Pipeline contractors want to weld girth joints in the field without a welder following the arc by hand. They need an orbital pipeline welding carriage: a single-torch MIG/MAG head that runs round the pipe on a steel band and carries its own wire. One person lifts it on and off the band, often in rain and wind, in gloves. It must weld in every position, on horizontal and upright pipe.

We expect to sell 300 a year. Works cost should stay below 5,000 euros, and tooling for the whole head below 15,000 euros. We are an equipment builder with our own machining, fitting and electrical assembly. Foundries, moulders, forges, sheet-metal and tube shops, printers, finishers and catalogue suppliers are all within reach.

The band, pendant, power source and control box exist. The band is plain steel, 125 mm wide and 2 mm thick, and stands 20 mm off the pipe.

| Need | Target or limit |
|---|---|
| Track | 168 mm pipe up to flat plate |
| Mass without wire | 18 kg at most |
| Carrying size, slides in, leads off | 550 x 410 x 290 mm |
| Travel along the band | 0.1 to 1.5 m/min |
| Wire | 0.8 to 1.2 mm, up to 14 m/min |
| Wire package | 5 kg, ISO 544 S200; also S100 |
| Powered torch adjustment, across the seam and in height | 45 mm each |
| Weave at the wire tip | 30 mm wide at 2.5 Hz |
| Torch lean along travel, set by hand | ±40°, holding 10 N m |
| Hand force to fix the head to the band | 200 N at most |
| Supply | 24 V DC, 170 W; short peaks to 10 A |
| Welding circuit | 315 A; up to 113 V open circuit |
| Surroundings | IP54, -25 to +45 °C, spatter |

---

**What the smallest pipe asks**

The worst climb is at three o'clock on 168 mm pipe with 5 kg of wire aboard. I allow 15.8 kg for the head, so 20.8 kg weighs 204 N. I estimate the centre of mass at 220 mm from the pipe's axis, while the band's grip is at 105 mm. The edge must then carry 204 x 220 / 105 = 427 N, before rolling friction and the drag of the leads.

**Holding a plain band**

Four grooved rollers hold the band by its edges. Each hangs in a pod on its own pivot, and a screw in a curved slot locks it anywhere from -2° to 33°. That covers flat plate to 168 mm pipe. The 60° groove wedges both corners of the edge, so band thickness sets no play. The rollers are 42CrMo4, in pairs of 6000 bearings.

One pair of pods must open. An M10 screw would need 7 / 1.5 = 4.7 turns for 7 mm of travel. An eccentric of 3.5 mm throw does it in half a turn and rests 6° past centre. It pulls a steel ram on PTFE-lined pads through eight disc springs, which reach 2 kN; about 1.8 kN arrives at the band.

With friction of 0.15 at the eccentric's rim and in the shaft's bearing bores, the hand torque cannot exceed 2 kN x (3.5 + 0.15 x 17) mm = 12.1 N m. The ball stands 85 mm from the shaft's axis, so the hand gives at most 143 N.

If the drive wheel takes no share, each drive-side pivot stud sees 900 N. On the smallest pipe that acts 70 mm below it, which makes 63 N m and 650 MPa in the 9.95 mm shank. The studs are therefore 42CrMo4, tempered to 900 MPa yield. The head's weight on upright pipe and fatigue at the collar's corner have still to be worked out. Side bars and pod housings are 7075.

**Driving an edge without teeth**

The band has no rack, so a knurled, hardened 26 mm wheel bites its edge. A wheel fixed to the chassis would depend on structural stiffness: at an estimated 0.5 mm/kN, 0.1 mm of wear costs 200 N of grip. I hang the whole drive on a hinge and press it with a long stack of disc springs. The springs act 59 mm from the hinge and the wheel 28 mm, so 520 N becomes 1.1 kN. The same wear now costs about 40 N.

The 427 N climb needs 5.6 N m at the wheel. With friction and lead drag I estimate 6.4 N m. A 40 W servo motor with a 288:1 planetary head gives 7 N m rated and 11 peak, and its brake must hold 5.6 / 288 = 0.019 N m at the motor when power fails; the maker has to confirm that. Two 6201 bearings take the wheel's side load off the gearhead.

**Two slides in spatter**

The cross slide passes through the body wall. Profile rails would need a bellows there; two hardened 14 mm rods need only round wipers. They run in bronze barrels with 85 mm of bore. On upright pipe the screw lifts an estimated 5 kg, or 49 N; with lead drag I allow 150 N. A ball screw would let the slide run to its stop when motor power is cut, which can trap a hand, and the 15 mm behind the motor are too short for a brake. A Tr8 x 2 screw should hold itself, as in the height slide. At 37% efficiency an estimated 0.17 N m from the stepper gives 200 N, at 24 mm/s.

The height slide works outside, so two MGN12 rails lie in grooves behind cover strips. Its Tr8 x 2 screw has a lead angle of 5.2°, below the friction angle of 8.5° at 0.15, so it should hold itself without a brake. Greased, friction can fall to 0.1, or 5.7°, so both screws must be tried under vibration. It gives 150 N, against an estimated 40 N of carriage, pendulum and torch, plus the leads.

**Weaving**

I could weave with the cross slide. But 30 mm at 2.5 Hz peaks at 15 x 15.7 = 236 mm/s, ten times its speed. A pendulum moves only the torch. Its tip is 108 mm below the axis, so 30 mm needs ±8° and 125°/s; the drive gives ±10° and 190°/s. I estimate 3 N m, mostly lead drag, against 4 N m rated from a stepper and 20:1 head. The shaft, bearings and seal are those of the travel drive.

For the lean, the pendulum turns on a 20 mm spigot under one M8 bolt and a 40 mm washer. The swivel plate rubs at a mean radius of 15 mm and the bolt's head at about 5 mm, so at friction 0.15 holding 10 N m takes 10 / (0.15 x 0.020) = 3.3 kN, well within an M8.

**Wire at welding voltage**

A 30 mm roll at 1,020°/s feeds 16 m/min. I estimate 100 N to push wire through the short conduit, or 1.5 N m of the motor's rated 2.2. The groove's flanks, 30° apart, multiply the grip: 220 N of pinch at friction 0.15 pulls 127 N. The spool's brake adds up to 0.55 / 0.025 = 22 N, so one driven roll has only 5 N to spare; the pinch needed has to be found by test. Turned over, the roll takes thin wire.

The feeder is live. Phenolic laminate parts it from body and motor, with surface paths of 3.8 mm or more. The spool stands on a laminate pedestal. Its sleeves fill 16 mm holes in arm and guard, and the insulators at their ends are 34 mm wide, which leaves surface paths of 4 mm round the spindle. Holes of 12 mm, and insulators no wider than the spindle's 30 mm collar, would leave only 2 mm.

An S200 spool conflicts with the carrying length. For a guard of 104 mm radius to clear the travel motor by 2 mm, its axis must move out to 222 mm from the body's centre, and the head becomes 555 mm long. I size hub, spindle and brake for 5 kg, but fit a short arm and a 138 mm guard for S100 and 130 mm reels. The longer arm and wider guard become separate goods. Since the brief asks for S200, both must come with every head, and the spool's axis must shift along the band to win back 5 mm; room and climbing torque have to be worked out again.

**A hot torch**

A copper body carries the current. The gas nozzle hangs on a stainless sleeve with 20 mm of bare wall: 0.020 / (16 x 0.000201) = 6.2 K/W. That protects the insulator of PPS-GF40. I estimate 250 °C at the nozzle and 180 °C at the insulator's thread. PPS bears about 200 °C for long, so this must be measured at 315 A.

**A body without dies**

At 300 a year, casting dies for body and chassis would use up the tooling limit. Milling the body from one block starts with 150 x 179 x 129 mm, or 9.4 kg of aluminium. I mill six 6061 plates instead and screw them together; they need only jigs. The parts have open pockets, corner radii for normal cutters, and bores that share one set-up. Round parts are turned, sheet-steel ones laser-cut, and the spool guard is spun.

**Leads and boards**

Push-pull plugs join the moving motors to the body, and supply and control sockets have their own keys. The travel, height and weave plugs still share one key and can be swapped; each needs its own. The drivers' estimated 4 W goes through a gap pad into the rear wall. A 50 mm² welding lead carries 6.3 A/mm² at 315 A. A clip behind the body grips lead and gas hose, so of these only the loop between clip and torch drags on the torch.

**Building and servicing**

Clamp and travel drive go onto the chassis, then the filled pods. The cross slide is built on its wall at the bench. On the base its stand floats until the barrels have placed it; then the other walls close round it. Feeder, height slide, pendulum and torch follow, then lid, handles and spool holder. The torch lifts out of a hinged clamp, the nozzle unscrews, and shims behind the clamp bar adjust for a worn band.

**Check against the brief**

- Track: met, -2° to 33° of pod angle; 168 mm pipe needs 32.6°.
- Every position: to be tested on horizontal and upright pipe.
- Mass: met as drawn, 15.8 kg; the parts still missing must stay within the other 2.2 kg.
- Carrying size: met with the short arm, 498 x 371 x 252 mm, and 264 mm high with the pods set for 168 mm pipe. Missed with the S200 arm and guard, at 555 mm long.
- Travel: top speed met, 1.7 m/min. Even running at 0.1 m/min, or 350 rpm at the motor, is to be tested. Climbing is to be tested: 6.4 of 7 N m is a thin margin, and the knurl must grip at a ratio of about 0.45.
- Wire: 0.8 to 1.2 mm met by the roll's two grooves, with tips to suit; speed met, 16 m/min.
- Wire package: S100 met; S200 missed without the longer arm and guard.
- Slides: met, 50.8 mm each.
- Weave: width met, 37 mm; 2.5 Hz to be tested.
- Lean: missed one way. The swivel turns ±45°, but its axis lies 80 mm along the band from the torch, so leaning one way lifts the tip; on flat plate it then reaches the work only up to less than 20°. Moving that axis would not help: the weave motor's end lies 248 mm along the band from the torch and 97 mm above the plate, and strikes it at arctan (97 / 248) = 21°. The torch must lean in its own clamp instead; room for its leads and the height slide's reach have to be worked out for that. Holding 10 N m: met by the swivel, to be worked out for the clamp.
- Hand force: met, 143 N.
- Supply: 170 W to be tested; I estimate peaks of 8 A.
- Welding circuit: 315 A to be tested. 113 V to be tested too: the feeder has paths of 3.8 mm, and the spool's spindle has 4 mm to arm and guard.
- IP54, temperature and spatter: to be tested. Gaskets, lip seals and bearings greased for -40 °C serve them.
- Works cost and tooling: not costed; both need quotes. Milled plates, shared drive parts and catalogue motors serve both.

Bare live parts remain a weak spot. The live tie rods stand bare behind the front handle, so the head may be carried only with the power source off. An insulating hood must cover the feeder, and the handle may have to move out to leave room for a glove. The torch's cable lug and gas elbow are bare too, as are the spool's cap and the spindle's nut under the arm, which can be live; they need covers.

The model below doesn't yet have the S200 arm and guard, the leaning torch clamp, the hood, these covers and the separate plug keys. All five hold up its release.

design.py (build123d, millimetres) builds the pieces and their assembly, and ends with product, the parts list, where each made piece names the folder of its shop programs. Its other words: bodies: what moves as one, the first standing still; joins: how the copies of a body hold; joints: a tree, each at 0 in the pose drawn; stops: copies that meet at the end of a range; loops: pins that close a linkage; couples: gears, screws, belts and cables; followers: pushed along until they touch; springs: their two ends; cables: drawn only; order: each copy with the way it comes from, and how far; show: about six seconds of the product at work; along: threaded on before the wire is fixed; bends: pressed aside as the other moves; carries: the load of its use; yearly: how many are made in a year; spec: the ratings, loads, sizes and flows of such a product; drives: what moves each axis; tools: tool points with their payload. Part 1 of 5:

FILE: design.py
"""Orbital pipeline welding carriage: a single-torch MIG/MAG head that rides a 125 mm band round the pipe.

x runs along the pipe with the torch at -x, y along the travel with the feeder at -y, z away from the pipe.
"""
from functools import cache
from math import asin, atan2, cos, degrees, hypot, radians, sin, tan
from typing import NamedTuple

from build123d import *


# ---------------------------------------------------------------- datums of the units
BODY = Pos(0, 0, 100)  # top of the base plate, midway between the handles
CHASSIS = Pos(0, -18, 72)  # midway between the pod pivots
COLUMN = Pos(-122, 20, 135)  # axis of the height screw, level with the cross rods
PENDULUM = Pos(-195, -20, 118)  # pendulum axis at the front of its seal cover
FEEDER = Pos(37.5, -79, 173)  # axis of the feed roll on the front wall
SPOOL = Pos(200, 19, 121)  # spool axis on its arm

# ---------------------------------------------------------------- ranges
STROKE = 50.8  # of both slides
CROSS_IN = 1  # what the cross slide has left toward the body
TILT, WEAVE = 45, 10
SPLAY, SPLAY_MIN, SPLAY_MAX = 15, -2, 33  # as set; plate track; 168 mm pipe

# ---------------------------------------------------------------- body
HALF, FRONT, REAR, WALL, HEIGHT = 75, -79, 100, 8, 108
INNER, SEAM = HALF - WALL, HALF - WALL / 2
FRONT_SEAM, REAR_SEAM = FRONT + WALL / 2, REAR - WALL / 2
GASKET, GASKET_GAP, GASKET_W, GASKET_LAP = 1, 0.8, 3, 1.8  # free and squeezed; width, and how much of it lies on the walls
SEAL_LAND = 2.5  # the recess of a gasket round a cavity
CORD, CORD_GAP, TRAVEL_RING, FEED_RING = 1.5, 1.15, 20, 48  # the O-rings' cord, free and squeezed, and their bores
LID_REBATE, LID_TOP, LID_SKIN = 115, 121, 4
HANDLE_D, HANDLE_Y, HANDLE_Z, HANDLE_RISE, BRACKET_H = 12, 126, 23.5, 17, 17
LAMPS = [(24, y) for y in (-13, 13)]
WEAVE_SOCKET, HEIGHT_SOCKET = (-58, 70), (-26, 22)  # y, z on the left wall; x, z on the front wall
BOX_Y, BOX_Z, BOX_DEPTH = -55, 55, 32  # the socket box
BOX_SIZE = (28, 96)
BOX_CAVITY = (19, 78, 9)  # width, height and corner
BOX_SOCKETS = [BOX_Z + k * 29 for k in (1, 0, -1)]  # travel motor, control, supply
SOCKET_D, SOCKET_NUT_H = 15, 3  # M15 x 1; a socket is turned until its key points the right way, and locked by its nut
BOARD_T = 1.6
CONTROL_BOARD, CONTROL_SIZE = (20, -23), (84, 66)  # middle and size on the base
DRIVER_BOARD, DRIVER_SIZE = (0, 78), (124, 56)  # middle and size on the rear wall
BOARD_INSET, PLUG_H = 4.5, 10
BRIDGES_AT, HEAT_PAD, HEAT_PAD_GAP = 3, (100, 12, 1), 0.8  # the drivers' row on their board; the pad behind them, free and squeezed
WALL_DOWELS = [(-SEAM, y) for y in (-28, 76)]  # they square the wall that carries the cross slide
DOWEL_DEPTH, DOWEL_SLOT, DOWEL_SLOT_PLAY = 7.5, 4.03, 2  # in the wall the first has a hole, the second a slot that points at it
CONTROL_PLUGS = {"link": (-36, 13), "height home": (-26, -27), "weave home": (-15, -27), "lamps": (-4, -27), "feed encoder": (9, -27), "travel encoder": (23, -27), "control": (33, -16), "end switches": (6, 27)}
LAMP_PITCH = 2.5  # of the lamps' plug
DRIVER_PLUGS = {"link": (-16, -22), "supply": (44, -20), "weave": (-44, 17), "height": (-26, 17), "cross": (-8, 17), "feed": (22, 16), "travel": (42, 17)}
LEAD_D, HOSE_D, HOSE_END, TAIL_D = 16, 13, 16, 7
SLEEVE_Z, SLEEVE_X, SLEEVE_WALL, CLIP_X = 78, (80, 150), 2.5, 105
LEAD_GRIP = 0.4  # the clip draws the sleeve so much into the welding lead and the gas hose
SLEEVE_Y = REAR + 4 + SLEEVE_WALL + (LEAD_D - LEAD_GRIP) / 2
LEAD_Z, HOSE_Z = SLEEVE_Z + HOSE_D / 2, SLEEVE_Z - LEAD_D / 2

# ---------------------------------------------------------------- chassis, band clamp and pods
BAND, BAND_T = 125, 2  # the band stands 20 off the pipe
GROOVE_D, GROOVE_FLOOR, GROOVE_V = 20, 18.5, 60  # the band's edge wedges between the flanks at GROOVE_D, clear of the floor
SQUEEZE = 2.6  # without the band the clamp shuts this much further; with it the disc springs give 1.4, and bars, studs and pods 1.2
SHIM_T, SHIMS = 0.5, 2  # between ram and clamp bar; each one taken out for a narrow or worn band adds 220 N
POD_RIGHT = 100
POD_LEFT = POD_RIGHT - BAND - GROOVE_D + SQUEEZE
PIVOT_Y, POD_REACH, POD_D, POD_NOSE, POD_TOP, POD_BOTTOM, POD_ARM = 42, 50, 35, 32, 15, -40, 10
POD_SEAT, POD_SPACER = -36, 22  # under the lower bearing; between the bearings
GROOVE_Z, ROLLER_D, ROLLER_END = -51, 25, -58
ROLLER_TOP = POD_SEAT + POD_SPACER + 15.5
LOCK_AT = (-20, -5)  # the pod's locking screw, from its pivot
GUARD_T, GUARD_Z, GUARD_SCREW_Z, GUARD_CORNER = 1.5, (-55.5, -21), -26, 5
BAR_T, SLOT_SINK, BAR_PAD = 8, 3, 6
BAR_SCREW_Y, BAR_SCREW_Z = (-19.5, 19.5), (-9.5, 3.5)
LEFT_BAR, RIGHT_BAR = POD_LEFT - POD_ARM / 2, POD_RIGHT + POD_ARM / 2  # their inner faces
CHASSIS_X, CHASSIS_Y, DECK = (-35, 78), 79, (14, 20)
PIVOT_D, STUD_D, STUD_ROOT, STUD_FLANGE = 8, 10, 23, (18, 3)  # torch side; drive side, with an M10 root and a sunk flange
STUD_SHANK, STUD_COLLAR = STUD_D - 0.05, POD_RIGHT - POD_ARM / 2 - CHASSIS_X[1]
STUD_END, STUD_TAIL = RIGHT_BAR + BAR_T - CHASSIS_X[1], 12
BLOCK_LEFT, BLOCK_Y, BLOCK_BOTTOM = 13, 71, -16
SLIDE_PAD, SLIDE_PAD_T = 48, 1  # PTFE-lined pads take the ram's tilt
RAM_Y, RAM_Z, RAM_END, RAM_PLAY = 25, (BLOCK_BOTTOM + SLIDE_PAD_T, DECK[0] - SLIDE_PAD_T), 67, 0.04
RAM_FACE = LEFT_BAR + BAR_PAD + SHIMS * SHIM_T
CAM_X, CAM_D, CAM_THROW, CAM_PAST, CAM_TURN = 27.5, 22, 3.5, 6, 180
# The stack is 16.4 long when free: 0.76 kN as fitted, 2 kN when clamped. Of that 1.8 kN reach the band; the drive wheel takes up to 1.2 kN, and each roller beside it 290 N.
PLUNGER_D, PLUNGER_HEAD, CLAMP_DISCS, CLAMP_DISC_D, DISC_STACK = 12, 4, 8, 25, 15.6
PLUNGER_X, PLUNGER_Z = CAM_X + CAM_THROW + CAM_D / 2, sum(RAM_Z) / 2
RAM_WINDOW, RAM_WINDOW_W = (PLUNGER_X - CAM_D, PLUNGER_X + PLUNGER_HEAD + DISC_STACK), 26
CLAMP_SHAFT_D, CLAMP_FLANGE_T, CLAMP_HUB_END = 12, 8, -135
LEVER_Y, LEVER_UP, LEVER_OUT, LEVER_LENGTH, LEVER_D, BALL_D = -122, 26, 29, 97, 10, 25
LEVER_SPOT_D, LEVER_SPOT_Z = 12, -5.5  # the lever's thread is drilled from a spot face behind its tail
STOP_R, STOP_PIN_Y, STOP_D, STOP_DEPTH = 11, 74, 5, 11

# ---------------------------------------------------------------- output cartridge of the travel and pendulum drives, from the gearhead's face
HUB_END, PIN_AT, HUB_ROOM, SHAFT_BEARING_D, SHAFT_BEARING_W, BEARING_GAP = 22, 11, 26, 32, 10, 12  # two 6201
BEARINGS_END = HUB_END + 2 * SHAFT_BEARING_W + BEARING_GAP
HOUSING_END, COVER_END = BEARINGS_END + 1, BEARINGS_END + 6
LOAD_AT, LOAD_END = COVER_END + 2, COVER_END + 17
SHAFT_END = LOAD_END - 0.5
KEY, KEY_LENGTH, KEY_DEPTH, KEYWAY_TO = 4, 12, 2.5, 7.8
SHAFT_D, MOTOR_SHAFT_D, PILOT_D = 12, 8, 22
PIN_TIP, PIN_LENGTH = 12, 20  # the cross pin stands out on the side opposite the key, as the flag of the pendulum's home switch
DRIVE_X, DRIVE_Z, DRIVE_D, FLANGE_T = 102, 14, 48, 6
WHEEL_D = 26  # it stands 1 inside the line of the rollers, and the band swings it back
TRAVEL_D, TRAVEL_HEAD, TRAVEL_LENGTH, TRAVEL_CAP = 36, 44, 94, (64, 112)
TRAVEL_RATIO, WEAVE_RATIO, FEED_RATIO = 288, 20, 24

# ---------------------------------------------------------------- hinge and spring of the travel drive
# The hinge lies nearly in the plane of the band's edge, so the wheel's pull hardly changes its pressure.
HINGE_AT, HINGE_D, HINGE_EYE, HINGE_R, DRIVE_SWING = (86, -28), 8, 8.05, 7.5, 4  # the pin is a stock dowel, so its play is in the reamed eye
HINGE_LUGS, HINGE_FOOT = [(BLOCK_BOTTOM, -8), (DRIVE_Z - FLANGE_T + 0.1, DECK[1])], -30
DRIVE_SPRING_AT, DRIVE_SPRING_POST, DRIVE_SHOULDER = (31, 15), 9, 40
DRIVE_DISCS, DRIVE_STACK = 35, DRIVE_SHOULDER - DRIVE_SPRING_POST  # 35 long when free: 345 N as fitted; on the band 520 N, which is 1.1 kN at the wheel

# ---------------------------------------------------------------- cross slide
CROSS_Y, CROSS_Z = COLUMN.position.Y, COLUMN.position.Z - BODY.position.Z
ROD_D, ROD_PLAY, ROD_SPAN, BARREL_D, BARREL_NOSE = 14, 0.06, 44, 20, 17
STAND_X, STAND_WEB, STAND_H = (-44, -30), 6, 49
YOKE_X, ROD_SPIGOT = (46, 58), 4
BARREL_END = YOKE_X[0] - STROKE + CROSS_IN
CROSS_LEAD, CROSS_NUT_D, CROSS_NUT_L, CROSS_FLANGE_T = 2, 18, 28, 4  # Tr8 x 2, which holds itself without a brake
BELT_CENTRES, BELT_TAKE_UP, PULLEY_X, PULLEY_D = 46, (-3, 1), -45, 14.8  # 24 teeth of 2 mm pitch
SWITCH_Y, SWITCH_X = 35, (-3, 58)  # they trip 1 before the stops
STEPPER, STEPPER_HOLES, BELL = 42, 15.5, 5  # NEMA 17
CROSS_MOTOR, HEIGHT_MOTOR, WEAVE_MOTOR = 40, 30, 46

# ---------------------------------------------------------------- height slide and swivel
COLUMN_HALF, COLUMN_Z = STEPPER / 2, (-43, 64)
CROSSHEAD_X, CROSSHEAD_Y, CROSSHEAD_Z = (18, 29), 61, 14
HEIGHT_LEAD, NUT_H, NUT_FACE = 2, 20, -10
NUT_Z = COLUMN_Z[1] - 2 - STROKE / 2 - NUT_H / 2
CHANNEL_FLOOR = NUT_Z - NUT_H / 2 - STROKE / 2
CHANNEL_Y, NUT_ARM, LIP_T, LIP_W = 10, (7, 17), 0.8, 16  # two lips shut the nut's channel, and its arm parts them
FOOT_BEARING_Z, FOOT_CAP_T = -16, 4
RAIL_W, RAIL_H, BLOCK_H, BLOCK_L, BLOCK_PITCH = 12, 8, 13, 45.4, 20  # MGN12H
RAIL_Y = COLUMN_HALF - 2  # floor of the rail's groove
BLOCK_Z, STRIP_T, CHEEK_T, CHEEK_L, CHEEK_SINK = 14, 5, 14, 46, 4.5
STRIP_Y = RAIL_Y + BLOCK_H
CHEEK_Y = STRIP_Y + STRIP_T
RAIL_HOLES = [-27 + 25 * k for k in range(4)]
CHEEK_HOLES = [(x, BLOCK_Z + z) for x in (-7.5, 7.5) for z in (-16, 16)]
PLATE_X, SPACER_X, SWIVEL_X = (-37, -25), (-25, -17), (-45, -37)
SWIVEL_AT, SWIVEL_FRONT, SPIGOT_D, TILT_PIN_R, SWIVEL_WASHER_T = (-17, 27), -45, 20, 15, 6
CAP_CAVITY = (32, 24, 4.5)  # length, width and corner
LEAD_HOLE_Z, LEAD_HOLE_D = 6, 8  # where the leads leave a motor cap
MOTOR_LEAD, SWITCH_LEAD = (3, 1.7), (2.5, -1.7)  # diameter, and place across that hole
HEIGHT_CAP, WEAVE_CAP, HEIGHT_CAP_SOCKET, WEAVE_CAP_SOCKET = 23, 36, 10.5, 15
HEIGHT_SWITCH_Z, HEIGHT_SWITCH_SEAT, WEAVE_SWITCH_SEAT = 55, 15, -21
SWITCH_D, SWITCH_L, SWITCH_GAP, SWITCH_POCKET = 5, 12, 0.4, 14  # of the home switches
SWITCH_BEND = 3 * SWITCH_LEAD[0]

# ---------------------------------------------------------------- pendulum and torch
PENDULUM_HALF, PENDULUM_Z, PENDULUM_END = 24, (-34, 29), 82
WEAVE_HEAD = 49  # length of its gearhead
SHIELD_T = 2
WEAVE_STOPS = [(x, -10.5) for x in (-17.5, 17.5)]
WEAVE_STOP_ROOM = 4.1  # the pins are tight in the cover, which its spigot centres; their tails have play in the housing
TORCH_Y, TORCH_Z, CLAMP_D, CLAMP_OD, CLAMP_Z = -57, -2, 26, 34, (-21, -5)
KNUCKLE_X, KNUCKLE_R, FORK_Z, PINCH_X = 21, 4.5, (-16, -10), -21
PINCH_Z, CLAMP_LUG = sum(CLAMP_Z) / 2, 13
LEAD_LEAN = 35  # gas elbow and cable lug lean back
TORCH_TOP, TORCH_NECK, TORCH_STEM, GAS_Z = 27, 57, -46, 8
STEM_D, STEM_THREAD, STEM_THREAD_END = 14, 16, -12
INSULATOR_COLLAR, INSULATOR_END, SLEEVE_STEP = (-22.5, -19.5), -35, -55
SLEEVE_THREAD, SLEEVE_PITCH, SLEEVE_END = 22, 1.5, -66
SLEEVE_BORE = SLEEVE_THREAD - SLEEVE_PITCH
SLEEVE_FLATS, SLEEVE_FLATS_TOP = 24, -48.5
DIFFUSER_D, DIFFUSER_FLATS, GAS_HOLES = 11, 9, (-60, -64)
CONDUIT_NUT_H, NUT_THREAD, NUT_GRIP, OUTLET_TAIL = 14, 8.4, 7, 35  # the conduit's nuts
CONDUIT_D, CONDUIT_END, NIPPLE_FLANGE, NIPPLE_TAIL, LINER_HEAD = 10, 16, 3, 17, 2
NUT_D, NIPPLE_D, NIPPLE_SHANK, WIRE_BORE = 10, 7, 8, 2.5  # both threads have a pitch of 1
NOZZLE_TOP, NOZZLE_END, TIP_SEAT, TIP_END = -58, -96, -80, -106
GRIP_Z, DIMPLE_Z = (-80, NOZZLE_TOP), -46  # the nozzle's knurl; the sleeve's dimples

# ---------------------------------------------------------------- feeder
FEED_PLATE_X, FEED_PLATE_Z, INSULATOR_T, INSULATOR_RIM, FEED_FACE, FEED_BOSS = (-45, 28.5), (-33, 32), 3, 1, -9, 19.5
BUSH_HOLE, BUSH_SINK, BUSH_FLANGE = 6.6, 2, (13, 2)  # the screws' bushes reach on into the insulator
BUSH_RELIEF = 8  # base and insulator stand clear of each bush where they meet
ROLL_D, ROLL_W, WIRE_Y, POST_FRONT = 30, 10, -23, -37.5
WIRE_Z = ROLL_D / 2
PRESSURE_Z = WIRE_Z + 13 / 2  # a 624 bearing
OUTLET_X, INLET_X, OUTLET_NOSE, INLET_NOSE, INLET_TAIL = (-43, -23), (17.5, 28.5), 16, 10, 26
GUIDE_PLATE_T, GUIDE_NUT_H, POST_RELIEF = 4, 4, 6.5
OUTLET_COLLAR = OUTLET_X[1] - OUTLET_X[0] + GUIDE_PLATE_T
ARM_PIVOT, ARM_H, ARM_W, ARM_LIFT = (23, 35.5), 9, 12, 5
ARM_TOP = ARM_PIVOT[1] + ARM_H / 2
TIE_X, TIE_Y, TIE_PIN_Z, TIE_D = -38.5, (WIRE_Y - 9.5, WIRE_Y + 9.5), -22, 5
CAM_OPEN, CAM_SHUT, CAM_CORNER = 7.5, 15, 4  # the cam lever's two flats and the corner between them
CAM_PAD = 11.5  # from the lever's pin to the post: the open lever hangs 4 clear, so the wire lifts the roll without loading the springs
CROSS_BAR_D, CROSS_BAR_H = 8, 6
FEED_SPRING, FEED_SPRING_FREE, FEED_SPRING_D, FEED_SPRING_WIRE = 17.5, 18, 9, 1.2  # shut, the roll presses with 220 to 280 N
FEED_D, FEED_PILOT, FEED_HEAD, FEED_LENGTH, FEED_PIN_AT = 42, 25, 40, 123, 8
ROLL_GROOVES, GROOVE_INSET, ROLL_V = [(1.2, 1.2), (0.95, 0.8)], 3, 30  # width and depth for wire of 1.0 to 1.2 and, with the roll turned over, of 0.8 to 0.9
ROLL_BORE, ROLL_HUB_FLANGE, ROLL_INSULATOR = 18, (28, 2.5), (26, 1.5)  # a hub and a washer of laminate part the roll from its arbor
ROLL_SEAT = -WIRE_Y - GROOVE_INSET
ARBOR_SEAT, ROLL_WASHER_Z = ROLL_SEAT - ROLL_HUB_FLANGE[1], ROLL_SEAT + ROLL_W + ROLL_INSULATOR[1]
ROLL_BEARING_Z, ROLL_FLANGE = (ARBOR_SEAT - 5.5, ARBOR_SEAT - 0.5), (5, 10)  # a 6802 behind the roll takes the pinch off the gearhead
ROLL_HOUSING_D, ROLL_SPIGOT = 27, 2.5  # the housing's sleeve, and how far it enters the insulator

# ---------------------------------------------------------------- spool holder
# Arm and guard take the 130 mm reel on the hub, or an ISO 544 S100 spool on the bare spindle. The 5 kg S200 goes on the same hub and brake, with a longer arm and wider guard that are separate goods.
SPOOL_FOOT, SPOOL_ARM_Y, SPOOL_ARM_T = (-70, -65), 16, 9
SPOOL_FOOT_Z, SPOOL_HOLES = (-18, 31), [(y, z) for y in (-10, 10) for z in (-13, 26)]
PEDESTAL_H, SPOOL_GUARD_D, SPOOL_GUARD_H, SPOOL_GUARD_T, SPOOL_GUARD_R, SPOOL_SLOT = 32, 138, 72, 2, 8, 22
EYE_AT, EYE_D, EYE_BORE = (250, 90), 14, 10  # bearing and height of the eyelet that leads the wire over the travel motor's plug
SPINDLE_D, SPINDLE_COLLAR = 16, (PEDESTAL_H + SPOOL_GUARD_T + 2, PEDESTAL_H + SPOOL_GUARD_T + 5)  # for the 16.5 bore of an S100
SPINDLE_HOLE, SPINDLE_RIM, SPINDLE_WASHER = 16, 34, (8.4, 24, 2)  # holes in arm and guard, and the insulators' width, leave 4 of surface round the live spindle; the washer bridges the hole
SPOOL_HUB_D, SPOOL_HUB_Z, SPOOL_SEAT = 50, (SPINDLE_COLLAR[1] + 2, 105), 54  # for a 50.5 bore; the cap closes down to a width of 51
SPOOL_FLANGE_D, SPOOL_FLANGE_T, SPOOL_PIN_R = 104, 4, 44.5  # the pin meets the 10 mm drive hole of ISO 544
SPOOL_WEB, SPOOL_BUSH_D, SPOOL_BUSH_L = 78, 18, 12
BRAKE_D, BRAKE_SPRING, BRAKE_SPRING_FREE, BRAKE_SPRING_D, BRAKE_SPRING_WIRE = 32, 14, 18, 16, 2  # 68 N on two discs give 0.55 N m
SPINDLE_Z, SPINDLE_FLAT, SPINDLE_THREAD = (-21, 117), 3.2, 25
SPOOL_CAP_D, SPOOL_CAP_Z, SPOOL_THREAD, SPOOL_THREAD_END = 68, (111, 119), 36, 87

# ---------------------------------------------------------------- standard sizes
PITCH = {3: 0.5, 4: 0.7, 5: 0.8, 6: 1, 8: 1.25, 10: 1.5}
END_THREAD, HANDLE_THREAD = 10, 15  # depth of the M5 holes in the ends of shafts and of handle bars
PRESS, SEAT = 0.02, 0.01  # a hole for a dowel, or for a pressed outer ring, is so much under its size
CLEARANCE = {3: 3.4, 4: 4.5, 5: 5.5, 6: 6.6, 8: 9}
COUNTERBORE = {3: 6, 4: 7.5, 5: 9, 6: 11}
CAP_HEAD = {3: (5.5, 2.5), 4: (7, 3), 5: (8.5, 4), 6: (10, 5)}  # head, key
SUNK_HEAD = {3: (6.72, 2), 4: (8.96, 2.5), 5: (11.2, 3)}
BUTTON_HEAD = {3: (5.7, 1.65, 2), 4: (7.6, 2.2, 2.5), 5: (9.5, 2.75, 3)}
ACROSS_FLATS = {4: 7, 6: 10, 8: 13}
NUTS = {"ISO4032": {4: 3.2, 6: 5.2, 8: 6.8}, "ISO4035": {6: 3, 8: 4}, "ISO10511": {4: 3.2, 6: 5.2, 8: 6.8}}
WASHERS = {4: (4.3, 9, 0.8), 6: (6.4, 12, 1.6), 8: (8.4, 16, 1.6)}
SHOULDER_SIZES = {6: (5, 9.5, 10, 4.5), 8: (6, 11, 13, 5.5)}  # thread and its length, head and its height
BEARINGS = {"6000": (10, 26, 8), "6201": (SHAFT_D, SHAFT_BEARING_D, SHAFT_BEARING_W), "6802": (15, 24, 5), "624": (4, 13, 5), "625": (5, 16, 5), "626": (6, 19, 6)}

# ---------------------------------------------------------------- places
WAY = {"+X": (1, 0, 0), "-X": (-1, 0, 0), "+Y": (0, 1, 0), "-Y": (0, -1, 0), "+Z": (0, 0, 1), "-Z": (0, 0, -1)}
CUT, KEEP = Mode.SUBTRACT, Mode.INTERSECT


def facing(way, x=0, y=0, z=0, turn=0):
    """A place whose z points that way."""
    return Location(Plane((x, y, z), x_dir=(0, 1, 0) if way[1] == "X" else (1, 0, 0), z_dir=WAY[way])) * Rot(0, 0, turn)


def polar(r, angle, about=(0, 0)):
    return about[0] + r * cos(radians(angle)), about[1] + r * sin(radians(angle))


def circle_of(r, start=45, count=4):
    return [polar(r, start + 360 * k / count) for k in range(count)]


def square_of(u, v=None):
    return [(a * u, b * (v or u)) for a in (-1, 1) for b in (-1, 1)]


def about(middle, size):
    return middle - size / 2, middle + size / 2


def board_holes(size):
    return square_of(size[0] / 2 - BOARD_INSET, size[1] / 2 - BOARD_INSET)


PODS = [CHASSIS * Pos(x, side * PIVOT_Y, 0) * Rot(0, 0, 90 + 90 * side) * Rot(SPLAY, 0, 0) for x in (POD_LEFT, POD_RIGHT) for side in (-1, 1)]
POD_AXES = [pod * Pos(0, -POD_REACH, 0) for pod in PODS]
POD_GUARDS = [POD_AXES[0], POD_AXES[1] * Rot(0, 0, 180)]
TRAVEL = CHASSIS * facing("-Z", DRIVE_X, 0, DRIVE_Z)
DRIVE_HINGE = CHASSIS * facing("-Z", *HINGE_AT, DECK[1])
DRIVE_SPRING = CHASSIS * facing("+X", CHASSIS_X[1], *DRIVE_SPRING_AT)
WEAVER = PENDULUM * facing("-Y", 0, COVER_END, 0, turn=90)
CARTRIDGES = [TRAVEL, WEAVER]
CLAMP_SHAFT = CHASSIS * facing("-Y", CAM_X, 0, 0, turn=CAM_PAST)
LEVER_ROOT = Pos(0, 0, -LEVER_Y) * Rot(0, 0, 180 - LEVER_UP - CAM_PAST) * Rot(0, 90 - LEVER_OUT, 0)
LEVER_SPOT = LEVER_ROOT * facing("-Z", z=LEVER_SPOT_Z)
PLUNGER = CHASSIS * facing("+X", PLUNGER_X, 0, PLUNGER_Z)
CROSS_SCREW = BODY * facing("+X", STAND_X[1], CROSS_Y, CROSS_Z, turn=90)
CROSS_STEPPER = BODY * facing("-X", STAND_X[0] + STAND_WEB, CROSS_Y, CROSS_Z + BELT_CENTRES, turn=-90)
PULLEYS = [BODY * facing("-X", PULLEY_X, CROSS_Y, CROSS_Z + z, turn=-90) for z in (0, BELT_CENTRES)]
HEIGHT_STEPPER = COLUMN * facing("-Z", 0, 0, COLUMN_Z[1])
WEAVE_STEPPER = WEAVER * Pos(0, 0, -WEAVE_HEAD)
MOTOR_CAPS = [COLUMN * Pos(0, 0, COLUMN_Z[1] + HEIGHT_MOTOR), WEAVE_STEPPER * Pos(0, 0, -WEAVE_MOTOR) * Rot(0, 180, 0)]
COLUMN_SIDES = [COLUMN * Rot(0, 0, 180), COLUMN]  # front, rear
SWIVEL = COLUMN * facing("-X", SWIVEL_X[0], *SWIVEL_AT)
TORCH = PENDULUM * Pos(0, TORCH_Y, TORCH_Z)
FEED = FEEDER * facing("-Y")
GUIDES = [FEEDER * facing("-X", OUTLET_X[1], WIRE_Y, WIRE_Z), FEEDER * facing("+X", INLET_X[0], WIRE_Y, WIRE_Z)]
GUIDE_PLATES = [FEEDER * facing("-X", OUTLET_X[0], WIRE_Y, WIRE_Z), FEEDER * facing("+X", INLET_X[1], WIRE_Y, WIRE_Z)]
SPOOL_GUARD = SPOOL * Pos(0, 0, PEDESTAL_H)
EYELET = SPOOL * Rot(0, 0, EYE_AT[0]) * facing("+X", SPOOL_GUARD_D / 2, 0, EYE_AT[1])
CONTROL = BODY * Pos(*CONTROL_BOARD, 0)
DRIVER = BODY * facing("-Y", DRIVER_BOARD[0], REAR - WALL, DRIVER_BOARD[1])
SOCKETS = [
    BODY * facing("-X", -HALF, *WEAVE_SOCKET),
    BODY * facing("+X", HALF + BOX_DEPTH, BOX_Y, BOX_SOCKETS[0]),
    BODY * facing("-Y", HEIGHT_SOCKET[0], FRONT, HEIGHT_SOCKET[1], turn=175),
    MOTOR_CAPS[0] * facing("-X", -STEPPER / 2, 0, HEIGHT_CAP_SOCKET),
    MOTOR_CAPS[1] * facing("-X", -STEPPER / 2, 0, WEAVE_CAP_SOCKET, turn=90),
    TRAVEL * facing("-Z", 0, 0, -TRAVEL_CAP[1], turn=-88),
    *[BODY * facing("+X", HALF + BOX_DEPTH, BOX_Y, z) for z in BOX_SOCKETS[1:]],
]
STRAIGHT_PLUGS, ELBOW_PLUGS = SOCKETS[:2], SOCKETS[2:6]
PLUG_END, ELBOW_AT, ELBOW_END, BOOT = 40, 33, 24, 37
BOOTS = [at * Pos(0, 0, PLUG_END) for at in STRAIGHT_PLUGS] + [at * facing("+X", ELBOW_END, 0, ELBOW_AT) for at in ELBOW_PLUGS]
WELDING_PLUG = Pos(8, -187, 18) * Rot(0, 0, 30) * facing("+X")
GAS_COUPLING = Pos(-110, -130, 9.5) * Rot(0, 0, -10) * facing("+X")


class Screws(NamedTuple):
    """A set of like screws. Each place is the middle of a head's seat, with z toward the head."""

    standard: str
    size: int
    length: int
    places: list


def seats(datum, way, points):
    return [datum * facing(way, *point) for point in points]


CAP, SUNK, BUTTON, HEXAGON, GRUB = "ISO4762", "ISO10642", "ISO7380", "ISO4017", "ISO4026"
LOCK_SEAT = POD_ARM / 2 + BAR_T - SLOT_SINK
LOCK_WASHERS = [pod * facing(way, WAY[way][0] * LOCK_SEAT, *LOCK_AT) for pod, way in zip(PODS, ("-X", "+X", "+X", "-X"))]
SHOULDER_SCREWS = seats(CHASSIS, "-X", [(LEFT_BAR - 5.9, y, 0) for y in (-PIVOT_Y, PIVOT_Y)])
PIVOT_STUDS = seats(CHASSIS, "+X", [(CHASSIS_X[1], y, 0) for y in (-PIVOT_Y, PIVOT_Y)])
TRAVEL_HOLES, TRAVEL_CAP_HOLES, FEED_HOLES = circle_of(14, 0), circle_of(14.5), circle_of(17.5)
FEED_BUSHES = seats(FEEDER, "-Y", [(x, FEED_FACE, z) for x, z in ((21.5, -27), (-22, -27), (-14.5, 26.5))])
FEED_WASHERS = [at * Pos(0, 0, BUSH_FLANGE[1]) for at in FEED_BUSHES]
# Screws are A4-80 and go in with threadlocker, which also seals the holes that pass through a wall. Blanking screws keep spatter out of the threads for accessories.
SCREWS = {
    # body
    "Base screw": Screws(SUNK, 3, 16, seats(BODY, "-Z", [(x, y, -WALL) for x in (-SEAM, SEAM) for y in (-54, -2, 50)] + [(x, y, -WALL) for x in (-40, 40) for y in (FRONT_SEAM, REAR_SEAM)])),
    "Left wall screw": Screws(SUNK, 3, 14, seats(BODY, "-X", [(-HALF, y, z) for y in (FRONT_SEAM, REAR_SEAM) for z in (20, 83)])),
    "Right wall screw": Screws(CAP, 3, 14, seats(BODY, "+X", [(HALF, y, z) for y in (FRONT_SEAM, REAR_SEAM) for z in (20, 83)])),
    "Lid screw": Screws(SUNK, 3, 20, seats(BODY, "+Z", [(x, y, LID_TOP) for x in (-45, 0, 45) for y in (FRONT_SEAM, REAR_SEAM)])),
    "Bracket screw": Screws(CAP, 3, 30, seats(BODY, "+Z", [(x, y, LID_REBATE + BRACKET_H - 3.5) for x in (-SEAM, SEAM) for y in (-52, 0, 52)])),
    "Left handle screw": Screws(CAP, 5, 16, seats(BODY, "-X", [(-HALF + 5, y, LID_REBATE + HANDLE_Z) for y in (-HANDLE_Y, HANDLE_Y)])),
    "Right handle screw": Screws(CAP, 5, 16, seats(BODY, "+X", [(HALF - 5, y, LID_REBATE + HANDLE_Z) for y in (-HANDLE_Y, HANDLE_Y)])),
    "Body screw": Screws(CAP, 5, 14, seats(BODY, "+Z", [(-18, -64, 0), (60, -64, 0), (-18, 46, 0), (40, 46, 0)])),
    "Socket box screw": Screws(CAP, 3, 30, seats(BODY, "+X", [(HALF + BOX_DEPTH - 8, BOX_Y + y, BOX_Z + z) for y, z in square_of(9.5, 43.5)])),
    "Box blanking screw": Screws(BUTTON, 3, 5, seats(BODY, "-Y", [(HALF + 7, BOX_Y - BOX_SIZE[0] / 2, z) for z in about(BOX_Z, 78)])),
    "Hose plate screw": Screws(BUTTON, 4, 10, seats(BODY, "+Y", [(58, REAR + 3, SLEEVE_Z + z) for z in (-36, -8)])),
    "Clip screw": Screws(BUTTON, 4, 10, seats(BODY, "+Y", [(CLIP_X, REAR + 4, SLEEVE_Z - 27)])),
    "Control board screw": Screws(BUTTON, 3, 6, seats(CONTROL, "+Z", [(x, y, BOARD_T) for x, y in board_holes(CONTROL_SIZE)])),
    "Driver board screw": Screws(BUTTON, 3, 6, seats(DRIVER, "+Z", [(x, y, BOARD_T) for x, y in board_holes(DRIVER_SIZE)])),
    # chassis and pods
    "Lip screw": Screws(CAP, 3, 12, seats(CHASSIS, "-Z", [(x, 4 - CHASSIS_Y, DECK[0]) for x in (-16, 60)])),
    "Keeper screw": Screws(BUTTON, 4, 12, seats(CHASSIS, "-Z", [(x, y, BLOCK_BOTTOM - 3) for x in (36, 58) for y in (-32, 32)])),
    "Clamp flange screw": Screws(CAP, 3, 16, seats(CHASSIS, "-Y", [(CAM_X + x, -BLOCK_Y - CLAMP_FLANGE_T, z) for x, z in circle_of(10.5, 90, 3)])),
    "Lever screw": Screws(GRUB, 4, 6, [CLAMP_SHAFT * Pos(0, 0, 6 - LEVER_Y + LEVER_D / 2 / cos(radians(LEVER_OUT)) + 1.6 * tan(radians(LEVER_OUT)))]),
    "Bar screw": Screws(CAP, 5, 20, seats(CHASSIS, "-X", [(LEFT_BAR - 2.8, y, z) for y in BAR_SCREW_Y for z in BAR_SCREW_Z])),
    "Lock screw": Screws(CAP, 6, 16, [at * Pos(0, 0, WASHERS[6][2]) for at in LOCK_WASHERS]),
    "Roller screw": Screws(CAP, 5, 10, [at * Pos(0, 0, POD_SEAT + POD_SPACER + 18) for at in POD_AXES]),
    "Guard screw": Screws(BUTTON, 3, 5, [at * facing("-X", -POD_D / 2 - GUARD_T, 0, GUARD_SCREW_Z) for at in POD_GUARDS]),
    # travel drive
    "Travel gearhead screw": Screws(SUNK, 3, 10, seats(TRAVEL, "+Z", [(x, y, FLANGE_T) for x, y in TRAVEL_HOLES])),
    "Motor flange screw": Screws(CAP, 3, 14, seats(TRAVEL, "-Z", [(x, y, 0) for x, y in circle_of(21)])),
    "Drive cover screw": Screws(SUNK, 3, 12, seats(TRAVEL, "+Z", [(x, y, COVER_END) for x, y in circle_of(19.5)])),
    "Shaft screw": Screws(BUTTON, 5, 10, [at * Pos(0, 0, LOAD_END + 2) for at in CARTRIDGES]),
    "Travel cap screw": Screws(CAP, 3, 20, seats(TRAVEL, "-Z", [(x, y, 2 - TRAVEL_CAP[1]) for x, y in TRAVEL_CAP_HOLES])),
    # cross slide
    "Stand screw": Screws(CAP, 4, 14, seats(BODY, "-Z", [(sum(STAND_X) / 2, CROSS_Y + y, 4.2 - WALL) for y in (-ROD_SPAN, -15, 15, ROD_SPAN)])),
    "Retainer screw": Screws(BUTTON, 3, 8, seats(BODY, "+X", [(STAND_X[1] + 2, CROSS_Y + y, CROSS_Z) for y in (-15, 15)])),
    "Cross motor screw": Screws(CAP, 3, 10, seats(CROSS_STEPPER, "+Z", [(x, y, STAND_WEB) for x, y in square_of(STEPPER_HOLES)])),
    "Pulley screw": Screws(GRUB, 3, 4, [at * facing("+X", flat + 4, 0, 3) for at, flat in zip(PULLEYS, (2.5, 2))]),
    "Cross nut screw": Screws(BUTTON, 3, 10, seats(BODY, "+X", [(YOKE_X[1] + CROSS_FLANGE_T, CROSS_Y + y, CROSS_Z + z) for y, z in square_of(*polar(12.5, 30))])),
    "Yoke screw": Screws(CAP, 5, 12, seats(BODY, "+X", [(YOKE_X[1] - 4, CROSS_Y + y, CROSS_Z) for y in (-ROD_SPAN, ROD_SPAN)])),
    "End switch screw": Screws(BUTTON, 3, 12, seats(BODY, "+Z", [(x, SWITCH_Y - 13, 8) for x in SWITCH_X])),
    "Rod clamp screw": Screws(CAP, 4, 25, seats(COLUMN, "+Z", [(sum(CROSSHEAD_X) / 2, y, CROSSHEAD_Z) for y in (-56, 56)])),
    # height slide
    "Crosshead screw": Screws(CAP, 4, 14, seats(COLUMN, "+X", [(CROSSHEAD_X[1] - 4.5, y, z) for y, z in square_of(15, 7)])),
    "Rail screw": Screws(CAP, 3, 8, [side * facing("+Y", 0, RAIL_Y + 3.5, z) for side in COLUMN_SIDES for z in RAIL_HOLES]),
    "Block screw": Screws(BUTTON, 3, 6, [side * facing("+Y", x, CHEEK_Y - 2, BLOCK_Z + z) for side in COLUMN_SIDES for x, z in square_of(BLOCK_PITCH / 2)]),
    "Cheek screw": Screws(CAP, 4, 14, [side * facing("+Y", x, CHEEK_Y + CHEEK_T - CHEEK_SINK, z) for side in COLUMN_SIDES for x, z in CHEEK_HOLES]),
    "Strip screw": Screws(BUTTON, 3, 14, [side * facing("+Y", 0, CHEEK_Y + CHEEK_T - CHEEK_SINK, BLOCK_Z) for side in COLUMN_SIDES]),
    "Carriage screw": Screws(CAP, 4, 25, seats(COLUMN, "-X", [(PLATE_X[0] + 4.5, y, BLOCK_Z + z) for y, z in square_of(CHEEK_Y + 5, 7)])),
    "Post screw": Screws(CAP, 4, 14, seats(COLUMN, "-X", [(PLATE_X[0] + 4.5, -55, z) for z in (60, 73)])),
    "Nut screw": Screws(CAP, 3, 25, seats(COLUMN, "-X", [(NUT_FACE - 20.5, 0, NUT_Z + z) for z in (-5, 5)])),
    "Inner shield screw": Screws(BUTTON, 3, 8, seats(COLUMN, "+X", [(PLATE_X[1] + SHIELD_T, y, -12) for y in (-44, 30)])),
    "Height motor screw": Screws(CAP, 3, 35, seats(HEIGHT_STEPPER, "-Z", [(x, y, 3.2 - HEIGHT_MOTOR) for x, y in square_of(STEPPER_HOLES)])),
    "Motor cap screw": Screws(CAP, 3, 10, [at * Pos(0, y, 6) for at in MOTOR_CAPS for y in (-18, 18)]),
    "Lead cover screw": Screws(CAP, 3, 10, [at * facing("+X", STEPPER / 2 + 5.5, y, 5) for at in MOTOR_CAPS for y in (-7.5, 7.5)]),
    "Swivel bolt": Screws(HEXAGON, 8, 25, [SWIVEL * Pos(0, 0, SWIVEL_WASHER_T)]),
    # pendulum
    "Swivel plate screw": Screws(SUNK, 4, 16, seats(PENDULUM, "+X", [(PENDULUM_HALF + 12, y, z) for y in (22, 60) for z in (-17, 17)])),
    "Swivel blanking screw": Screws(BUTTON, 3, 5, seats(COLUMN, "-Y", [(sum(SWIVEL_X) / 2, SWIVEL_FRONT, z) for z in (-27, 4)])),
    "Weave gearhead screw": Screws(CAP, 3, 14, seats(PENDULUM, "+Y", [(x, PENDULUM_END + 6, z) for x, z in square_of(17, 24.5)])),
    "Weave cover screw": Screws(BUTTON, 3, 12, seats(PENDULUM, "-Y", [(x, 0, z) for x, z in square_of(17.5)])),
    "Outer shield screw": Screws(BUTTON, 3, 8, seats(PENDULUM, "-Z", [(x, y, PENDULUM_Z[0] - SHIELD_T) for x in (-10, 14) for y in (20, 66)])),
    # feeder
    "Feed motor screw": Screws(BUTTON, 4, 16, seats(FEEDER, "-Y", [(x, -ROLL_FLANGE[1], z) for x, z in FEED_HOLES])),
    "Feeder screw": Screws(BUTTON, 4, 20, [at * Pos(0, 0, WASHERS[4][2]) for at in FEED_WASHERS]),  # tightened to 1.5 N m
    "Outlet post screw": Screws(CAP, 4, 30, seats(FEEDER, "-Y", [(-28, POST_FRONT + 4, z) for z in (4, 24)])),
    "Inlet post screw": Screws(CAP, 4, 30, seats(FEEDER, "-Y", [(ARM_PIVOT[0], POST_FRONT + 4, z) for z in (-8.5, 24)])),
    "Guide screw": Screws(GRUB, 3, 8, seats(FEEDER, "-Y", [(x, WIRE_Y - 4 - 8, WIRE_Z) for x in (sum(OUTLET_X) / 2, sum(INLET_X) / 2)])),
    # spool holder
    "Spool post screw": Screws(SUNK, 4, 20, seats(SPOOL, "-X", [(INNER - SPOOL.position.X, y, z) for y, z in SPOOL_HOLES])),
    "Spool arm screw": Screws(CAP, 4, 16, seats(SPOOL, "+X", [(SPOOL_FOOT[1], y, z) for y, z in SPOOL_HOLES])),
}


# ---------------------------------------------------------------- features
def outline(points):
    """A sketch through the points; a third number rounds that corner, or chamfers it if it is negative."""
    with BuildSketch() as sketch:
        Polygon(*[point[:2] for point in points], align=None)
        for u, v, size in [point for point in points if len(point) > 2 and point[2]]:
            corner = sketch.vertices().sort_by_distance((u, v, 0))[0]
            fillet(corner, size) if size > 0 else chamfer(corner, -size)
    return sketch.sketch


def oblong(u, v, corner=0):
    return outline([(u[0], v[0], corner), (u[1], v[0], corner), (u[1], v[1], corner), (u[0], v[1], corner)])


def disc(d, *centres):
    with BuildSketch() as sketch:
        with Locations(*(centres or [(0, 0)])):
            Circle(d / 2)
    return sketch.sketch


def hexagon(flats, turn=0):
    with BuildSketch() as sketch:
        RegularPolygon(flats / 2, 6, major_radius=False, rotation=turn)
    return sketch.sketch


def slot(start, end, width):
    with BuildSketch() as sketch:
        SlotCenterPoint(((start[0] + end[0]) / 2, (start[1] + end[1]) / 2), end, width)
    return sketch.sketch


def curved_slot(centre, r, start, end, width):
    with BuildSketch() as sketch:
        SlotArc(Edge.make_three_point_arc(*[polar(r, angle, centre) for angle in (start, (start + end) / 2, end)]), width)
    return sketch.sketch


def along(axis, span, sketch, mode=Mode.ADD):
    """Extrudes a sketch over a span of x, y or z. The sketch shows (y, z), (x, z) or (x, y)."""
    plane = {"X": Plane.YZ.offset(span[0]), "Y": Plane.XZ.offset(-span[0]), "Z": Plane.XY.offset(span[0])}[axis]
    extrude([face.moved(plane.location) for face in sketch.faces()], span[1] - span[0], dir=WAY["+" + axis], mode=mode)


def block(x, y, z, mode=Mode.ADD):
    along("Z", z, oblong(x, y), mode)


def turned(*points, at=(Pos(),), mode=Mode.ADD):
    """Revolves (diameter, z) points about z, at each place; a third number is as in outline()."""
    section = outline([(d / 2, *rest) for d, *rest in points]).face().moved(Plane.XZ.location)
    with Locations(*at):
        add(Solid.revolve(section, 360, Axis.Z), mode=mode)


def ring(bore, outside, z, edge=0):
    turned((bore, z[0], -edge), (outside, z[0], -edge), (outside, z[1], -edge), (bore, z[1], -edge))


def hole(places, d, depth, lead=0):
    """Flat-bottomed holes from each place inward; lead is the chamfer at the mouth."""
    mouth = [(d + 2 * lead, 0), (d, -lead)] if lead else [(d, 0)]
    turned((0, 0), *mouth, (d, -depth), (0, -depth), at=places, mode=CUT)


def thread(places, size, depth, pitch=None):
    """Blind tapped holes, with the core drilled on below the tap."""
    pitch = pitch or PITCH[size]
    core, floor = size - pitch, depth + 1.6 * pitch
    turned((0, 0), (size, 0), (size, -depth), (core, -depth), (core, -floor), (0, -floor - core / 2 / tan(radians(70))), at=places, mode=CUT)


def reamed(places, d, depth):
    """Blind reamed holes, with the drill's hole going on below the reamer."""
    core, floor = round(d - 0.2, 1), depth + 0.8
    turned((0, 0), (d, 0), (d, -depth), (core, -depth), (core, -floor), (0, -floor - core / 2 / tan(radians(70))), at=places, mode=CUT)


def seen_from(datum, places):
    return [datum.inverse() * place for place in places]


def clearance(name, datum, sunk=0, only=slice(None)):
    """Holes that let a set of screws through; sunk is the depth of their counterbores."""
    standard, size, length, places = SCREWS[name]
    d = CLEARANCE[size]
    if standard == SUNK:
        mouth = [(0, 0), (SUNK_HEAD[size][0], 0), (d, (d - SUNK_HEAD[size][0]) / 2)]
    else:
        mouth = [(0, sunk), (COUNTERBORE[size], sunk), (COUNTERBORE[size], 0), (d, 0)] if sunk else [(0, 0), (d, 0)]
    turned(*mouth, (d, -length), (0, -length), at=seen_from(datum, places[only]), mode=CUT)


def tapped(name, datum, through=0, only=slice(None)):
    """Threads for a set of screws: blind, or on through so much metal beyond their tips."""
    _, size, length, places = SCREWS[name]
    places = seen_from(datum, places[only])
    hole(places, size, length + through) if through else thread(places, size, length + 1.6 * PITCH[size])


def keyway(bore, key, to, z):
    along("Z", z, oblong((bore / 4, to), about(0, key)), CUT)


def cavity(size, wider=0, middle=(0, 0)):
    """A sketch of (length, width, corner), and so much wider all round."""
    return oblong(about(middle[0], size[0] + 2 * wider), about(middle[1], size[1] + 2 * wider), size[2] + wider)


def cavity_gasket(size):
    """Lies in the recess round a cavity, and is squeezed by a fifth when the metal seats."""
    with BuildPart() as part:
        along("Z", about(GASKET_GAP / 2, GASKET), cavity(size, SEAL_LAND - 0.2))
        along("Z", about(GASKET_GAP / 2, GASKET), cavity(size, 0.2), CUT)
    return part.part


def ring_recess(place, bore):
    """Holds an O-ring by its outside."""
    hole([place], bore + 2 * CORD + 0.4, CORD_GAP)


# ================================================================ body
def board_recess(axis, span, middle, size):
    """Room for the leads under a board, which lies on the four corner pads."""
    (u0, u1), (v0, v1), pad = about(middle[0], size[0]), about(middle[1], size[1]), 2 * BOARD_INSET
    half = [(u0 + pad, v0 + pad, 2), (u0 + pad, v0, 3.5), (u1 - pad, v0, 3.5), (u1 - pad, v0 + pad, 2), (u1, v0 + pad, 3.5), (u1, v1 - pad, 3.5)]
    along(axis, span, outline(half + [(2 * middle[0] - u, 2 * middle[1] - v, r) for u, v, r in half]), CUT)


def make_base_plate():
    with BuildPart() as part:
        block((-HALF, HALF), (FRONT, REAR), (-WALL, 0))
        board_recess("Z", (-3, 0), CONTROL_BOARD, CONTROL_SIZE)
        along("Z", (-4, 0), oblong((-24, 60), (54, 86), 6), CUT)  # lightening
        hole([Pos(x, y, 0) for x, y in WALL_DOWELS], 4 - PRESS, WALL)
        clearance("Stand screw", BODY, sunk=5)  # the stand floats until the barrels have placed it
        for name in ("Base screw", "Body screw"):
            clearance(name, BODY)
        tapped("Control board screw", BODY)
        tapped("End switch screw", BODY)
    return part.part


def make_left_wall():
    with BuildPart() as part:
        block((-HALF, -INNER), (FRONT, REAR), (0, HEIGHT))
        along("X", (-INNER - 4, -INNER), oblong((-42, 86), (54, 92), 6), CUT)  # lightening
        hole(seats(Pos(), "-X", [(-HALF, CROSS_Y + y, CROSS_Z) for y in (-ROD_SPAN, ROD_SPAN)]), BARREL_D, WALL, lead=0.5)
        hole(seen_from(BODY, SOCKETS[:1]), SOCKET_D, WALL)
        reamed([facing("-Z", *WALL_DOWELS[0])], 4, DOWEL_DEPTH)
        along("Z", (0, DOWEL_DEPTH), slot(*[(-SEAM, y) for y in about(WALL_DOWELS[1][1], DOWEL_SLOT_PLAY)], DOWEL_SLOT), CUT)
        clearance("Left wall screw", BODY)
        tapped("Base screw", BODY)
        tapped("Bracket screw", BODY)
    return part.part

def make_right_wall():
    with BuildPart() as part:
        block((INNER, HALF), (FRONT, REAR), (0, HEIGHT))
        along("X", (INNER, HALF), oblong(about(BOX_Y, 16), about(BOX_Z, 72), 6), CUT)  # cable window
        for y in ((-38, 0), (38, 86)):
            along("X", (INNER, INNER + 4), oblong(y, (16, 92), 6), CUT)  # lightening
        clearance("Right wall screw", BODY)
        clearance("Spool post screw", BODY)
        tapped("Socket box screw", BODY, through=2)
        tapped("Base screw", BODY)
        tapped("Bracket screw", BODY)
    return part.part


def end_wall_threads():
    for name in ("Base screw", "Left wall screw", "Right wall screw", "Lid screw"):
        tapped(name, BODY)


def make_front_wall():
    with BuildPart() as part:
        block((-INNER, INNER), (FRONT, FRONT + WALL), (0, HEIGHT))
        hole(seen_from(BODY, [FEED]), FEED_D + 4, WALL)  # an air gap round the feed motor
        ring_recess(BODY.inverse() * FEED, FEED_RING)
        along("Y", (FRONT + 4, FRONT + WALL), oblong((-52, 4), (38, 92), 6), CUT)  # lightening
        hole(seen_from(BODY, SOCKETS[2:3]), SOCKET_D, WALL)
        tapped("Feeder screw", BODY, through=2)
        end_wall_threads()
    return part.part


def make_rear_wall():
    with BuildPart() as part:
        block((-INNER, INNER), (REAR - WALL, REAR), (0, HEIGHT))
        (x0, x1), (z0, z1) = about(DRIVER_BOARD[0], DRIVER_SIZE[0]), about(DRIVER_BOARD[1], DRIVER_SIZE[1])
        land = about(DRIVER_BOARD[1] + BRIDGES_AT, HEAT_PAD[1])  # it takes the drivers' heat
        along("Y", (REAR - WALL, REAR - WALL + HEAT_PAD_GAP), oblong((x0 + 8, x1 - 8), (z0, z1 - 6), 4), CUT)
        for z in ((z0, land[0]), (land[1], z1 - 6)):
            along("Y", (REAR - WALL, REAR - WALL + 3), oblong((x0 + 8, x1 - 8), z, 4), CUT)  # room for the board's leads
        along("Y", (REAR - WALL, REAR - WALL + 4), oblong((-52, 32), (16, 44), 6), CUT)  # lightening
        tapped("Driver board screw", BODY)
        tapped("Hose plate screw", BODY, through=2)
        end_wall_threads()
    return part.part


def body_opening(wider, corner):
    return oblong((-INNER - wider, INNER + wider), (FRONT + WALL - wider, REAR - WALL + wider), corner)


def make_lid_gasket():
    """Lies inside the screws and is squeezed by a fifth when the lid seats on the walls. The walls' own joints are set in sealant."""
    with BuildPart() as part:
        along("Z", (0, GASKET), body_opening(GASKET_LAP, 3))
        along("Z", (0, GASKET), body_opening(GASKET_LAP - GASKET_W, 2), CUT)
    return part.part


def make_lid():
    with BuildPart() as part:
        block((-HALF, HALF), (FRONT, REAR), (HEIGHT, LID_REBATE))
        block((-INNER, INNER), (FRONT, REAR), (LID_REBATE, LID_TOP))
        along("Z", (HEIGHT, LID_TOP - LID_SKIN), oblong((4 - INNER, INNER - 4), (FRONT + WALL + 1.5, REAR - WALL - 1.5), 8), CUT)
        along("Z", (HEIGHT, HEIGHT + GASKET_GAP), body_opening(GASKET_LAP + 0.2, 3.2), CUT)
        hole([Pos(x, y, LID_TOP) for x, y in LAMPS], 6, LID_SKIN)
        clearance("Lid screw", BODY)
        clearance("Bracket screw", BODY)
    return part.part


BRACKETS = [BODY * Pos(x, 0, LID_REBATE) for x in (-SEAM, SEAM)]
BRACKETS[1] *= Rot(0, 0, 180)


@cache
def make_handle_bracket():
    r, eye = 7, (HANDLE_Y, HANDLE_Z)
    low, high = polar(r, HANDLE_RISE - 90, eye), polar(r, HANDLE_RISE + 90, eye)
    slope = tan(radians(HANDLE_RISE))
    half = [(low[0] - low[1] / slope, 0, 10), (*polar(r, HANDLE_RISE, low), r - 0.1), (*polar(r, HANDLE_RISE, high), r - 0.1), (high[0] - (high[1] - BRACKET_H) / slope, BRACKET_H, 10)]
    across = about(0, WALL)
    with BuildPart() as part:
        along("X", across, outline(half + [(-y, z, corner) for y, z, corner in half[::-1]]))
        for side in (-1, 1):
            along("X", across, oblong(about(side * 26, 38), (4, 11.5), 2.5), CUT)
            ends = [polar(-reach, HANDLE_RISE, eye) for reach in (20, 30)]
            along("X", across, slot(*[(side * y, z) for y, z in ends], 7), CUT)
        clearance("Bracket screw", BRACKETS[0], sunk=4)
        clearance("Left handle screw", BRACKETS[0], sunk=5)
    return part.part


@cache
def make_handle_bar():
    with BuildPart() as part:
        turned((0, -INNER), (HANDLE_D, -INNER, -0.3), (HANDLE_D, INNER, -0.3), (0, INNER))
        thread([Pos(0, 0, INNER), facing("-Z", z=-INNER)], 5, HANDLE_THREAD)
    return part.part


def make_socket_box():
    y, z = about(BOX_Y, BOX_SIZE[0]), about(BOX_Z, BOX_SIZE[1])
    with BuildPart() as part:
        along("X", (HALF, HALF + BOX_DEPTH), oblong(y, z, 1))
        along("X", (HALF, HALF + BOX_DEPTH - 5), cavity(BOX_CAVITY, middle=(BOX_Y, BOX_Z)), CUT)
        along("X", (HALF, HALF + GASKET_GAP), cavity(BOX_CAVITY, SEAL_LAND, (BOX_Y, BOX_Z)), CUT)
        hole(seats(Pos(), "+X", [(HALF + BOX_DEPTH, BOX_Y, z) for z in BOX_SOCKETS]), SOCKET_D, 5)
        clearance("Socket box screw", BODY, sunk=8)
        tapped("Box blanking screw", BODY)
    return part.part


def make_box_gasket():
    return cavity_gasket(BOX_CAVITY)


def make_hose_plate():
    """Carries the clip of the welding leads behind the body."""
    with BuildPart() as part:
        along("Y", (REAR, REAR + 3), oblong((46, CLIP_X + 12), (SLEEVE_Z - 44, SLEEVE_Z + 14), 3))
        clearance("Hose plate screw", BODY)
        clearance("Clip screw", BODY)
    return part.part


# ================================================================ chassis and band clamp
STOP_PINS = [CLAMP_SHAFT * facing("-Z", STOP_D, y, STOP_DEPTH - BLOCK_Y) for y in (-STOP_R, STOP_R)]  # shut, open


def hinge_lug(root):
    (near, far), tip = about(HINGE_AT[1], 2 * HINGE_R), HINGE_AT[0] + HINGE_R
    return outline([(root, near), (tip, near, HINGE_R - 0.01), (tip, far, HINGE_R - 0.01), (root, far)])


def deck_plan():
    left, right = CHASSIS_X
    return outline([(left, -CHASSIS_Y, -11), (right, -CHASSIS_Y, -8), (right, CHASSIS_Y, -8), (left, CHASSIS_Y, -11)])
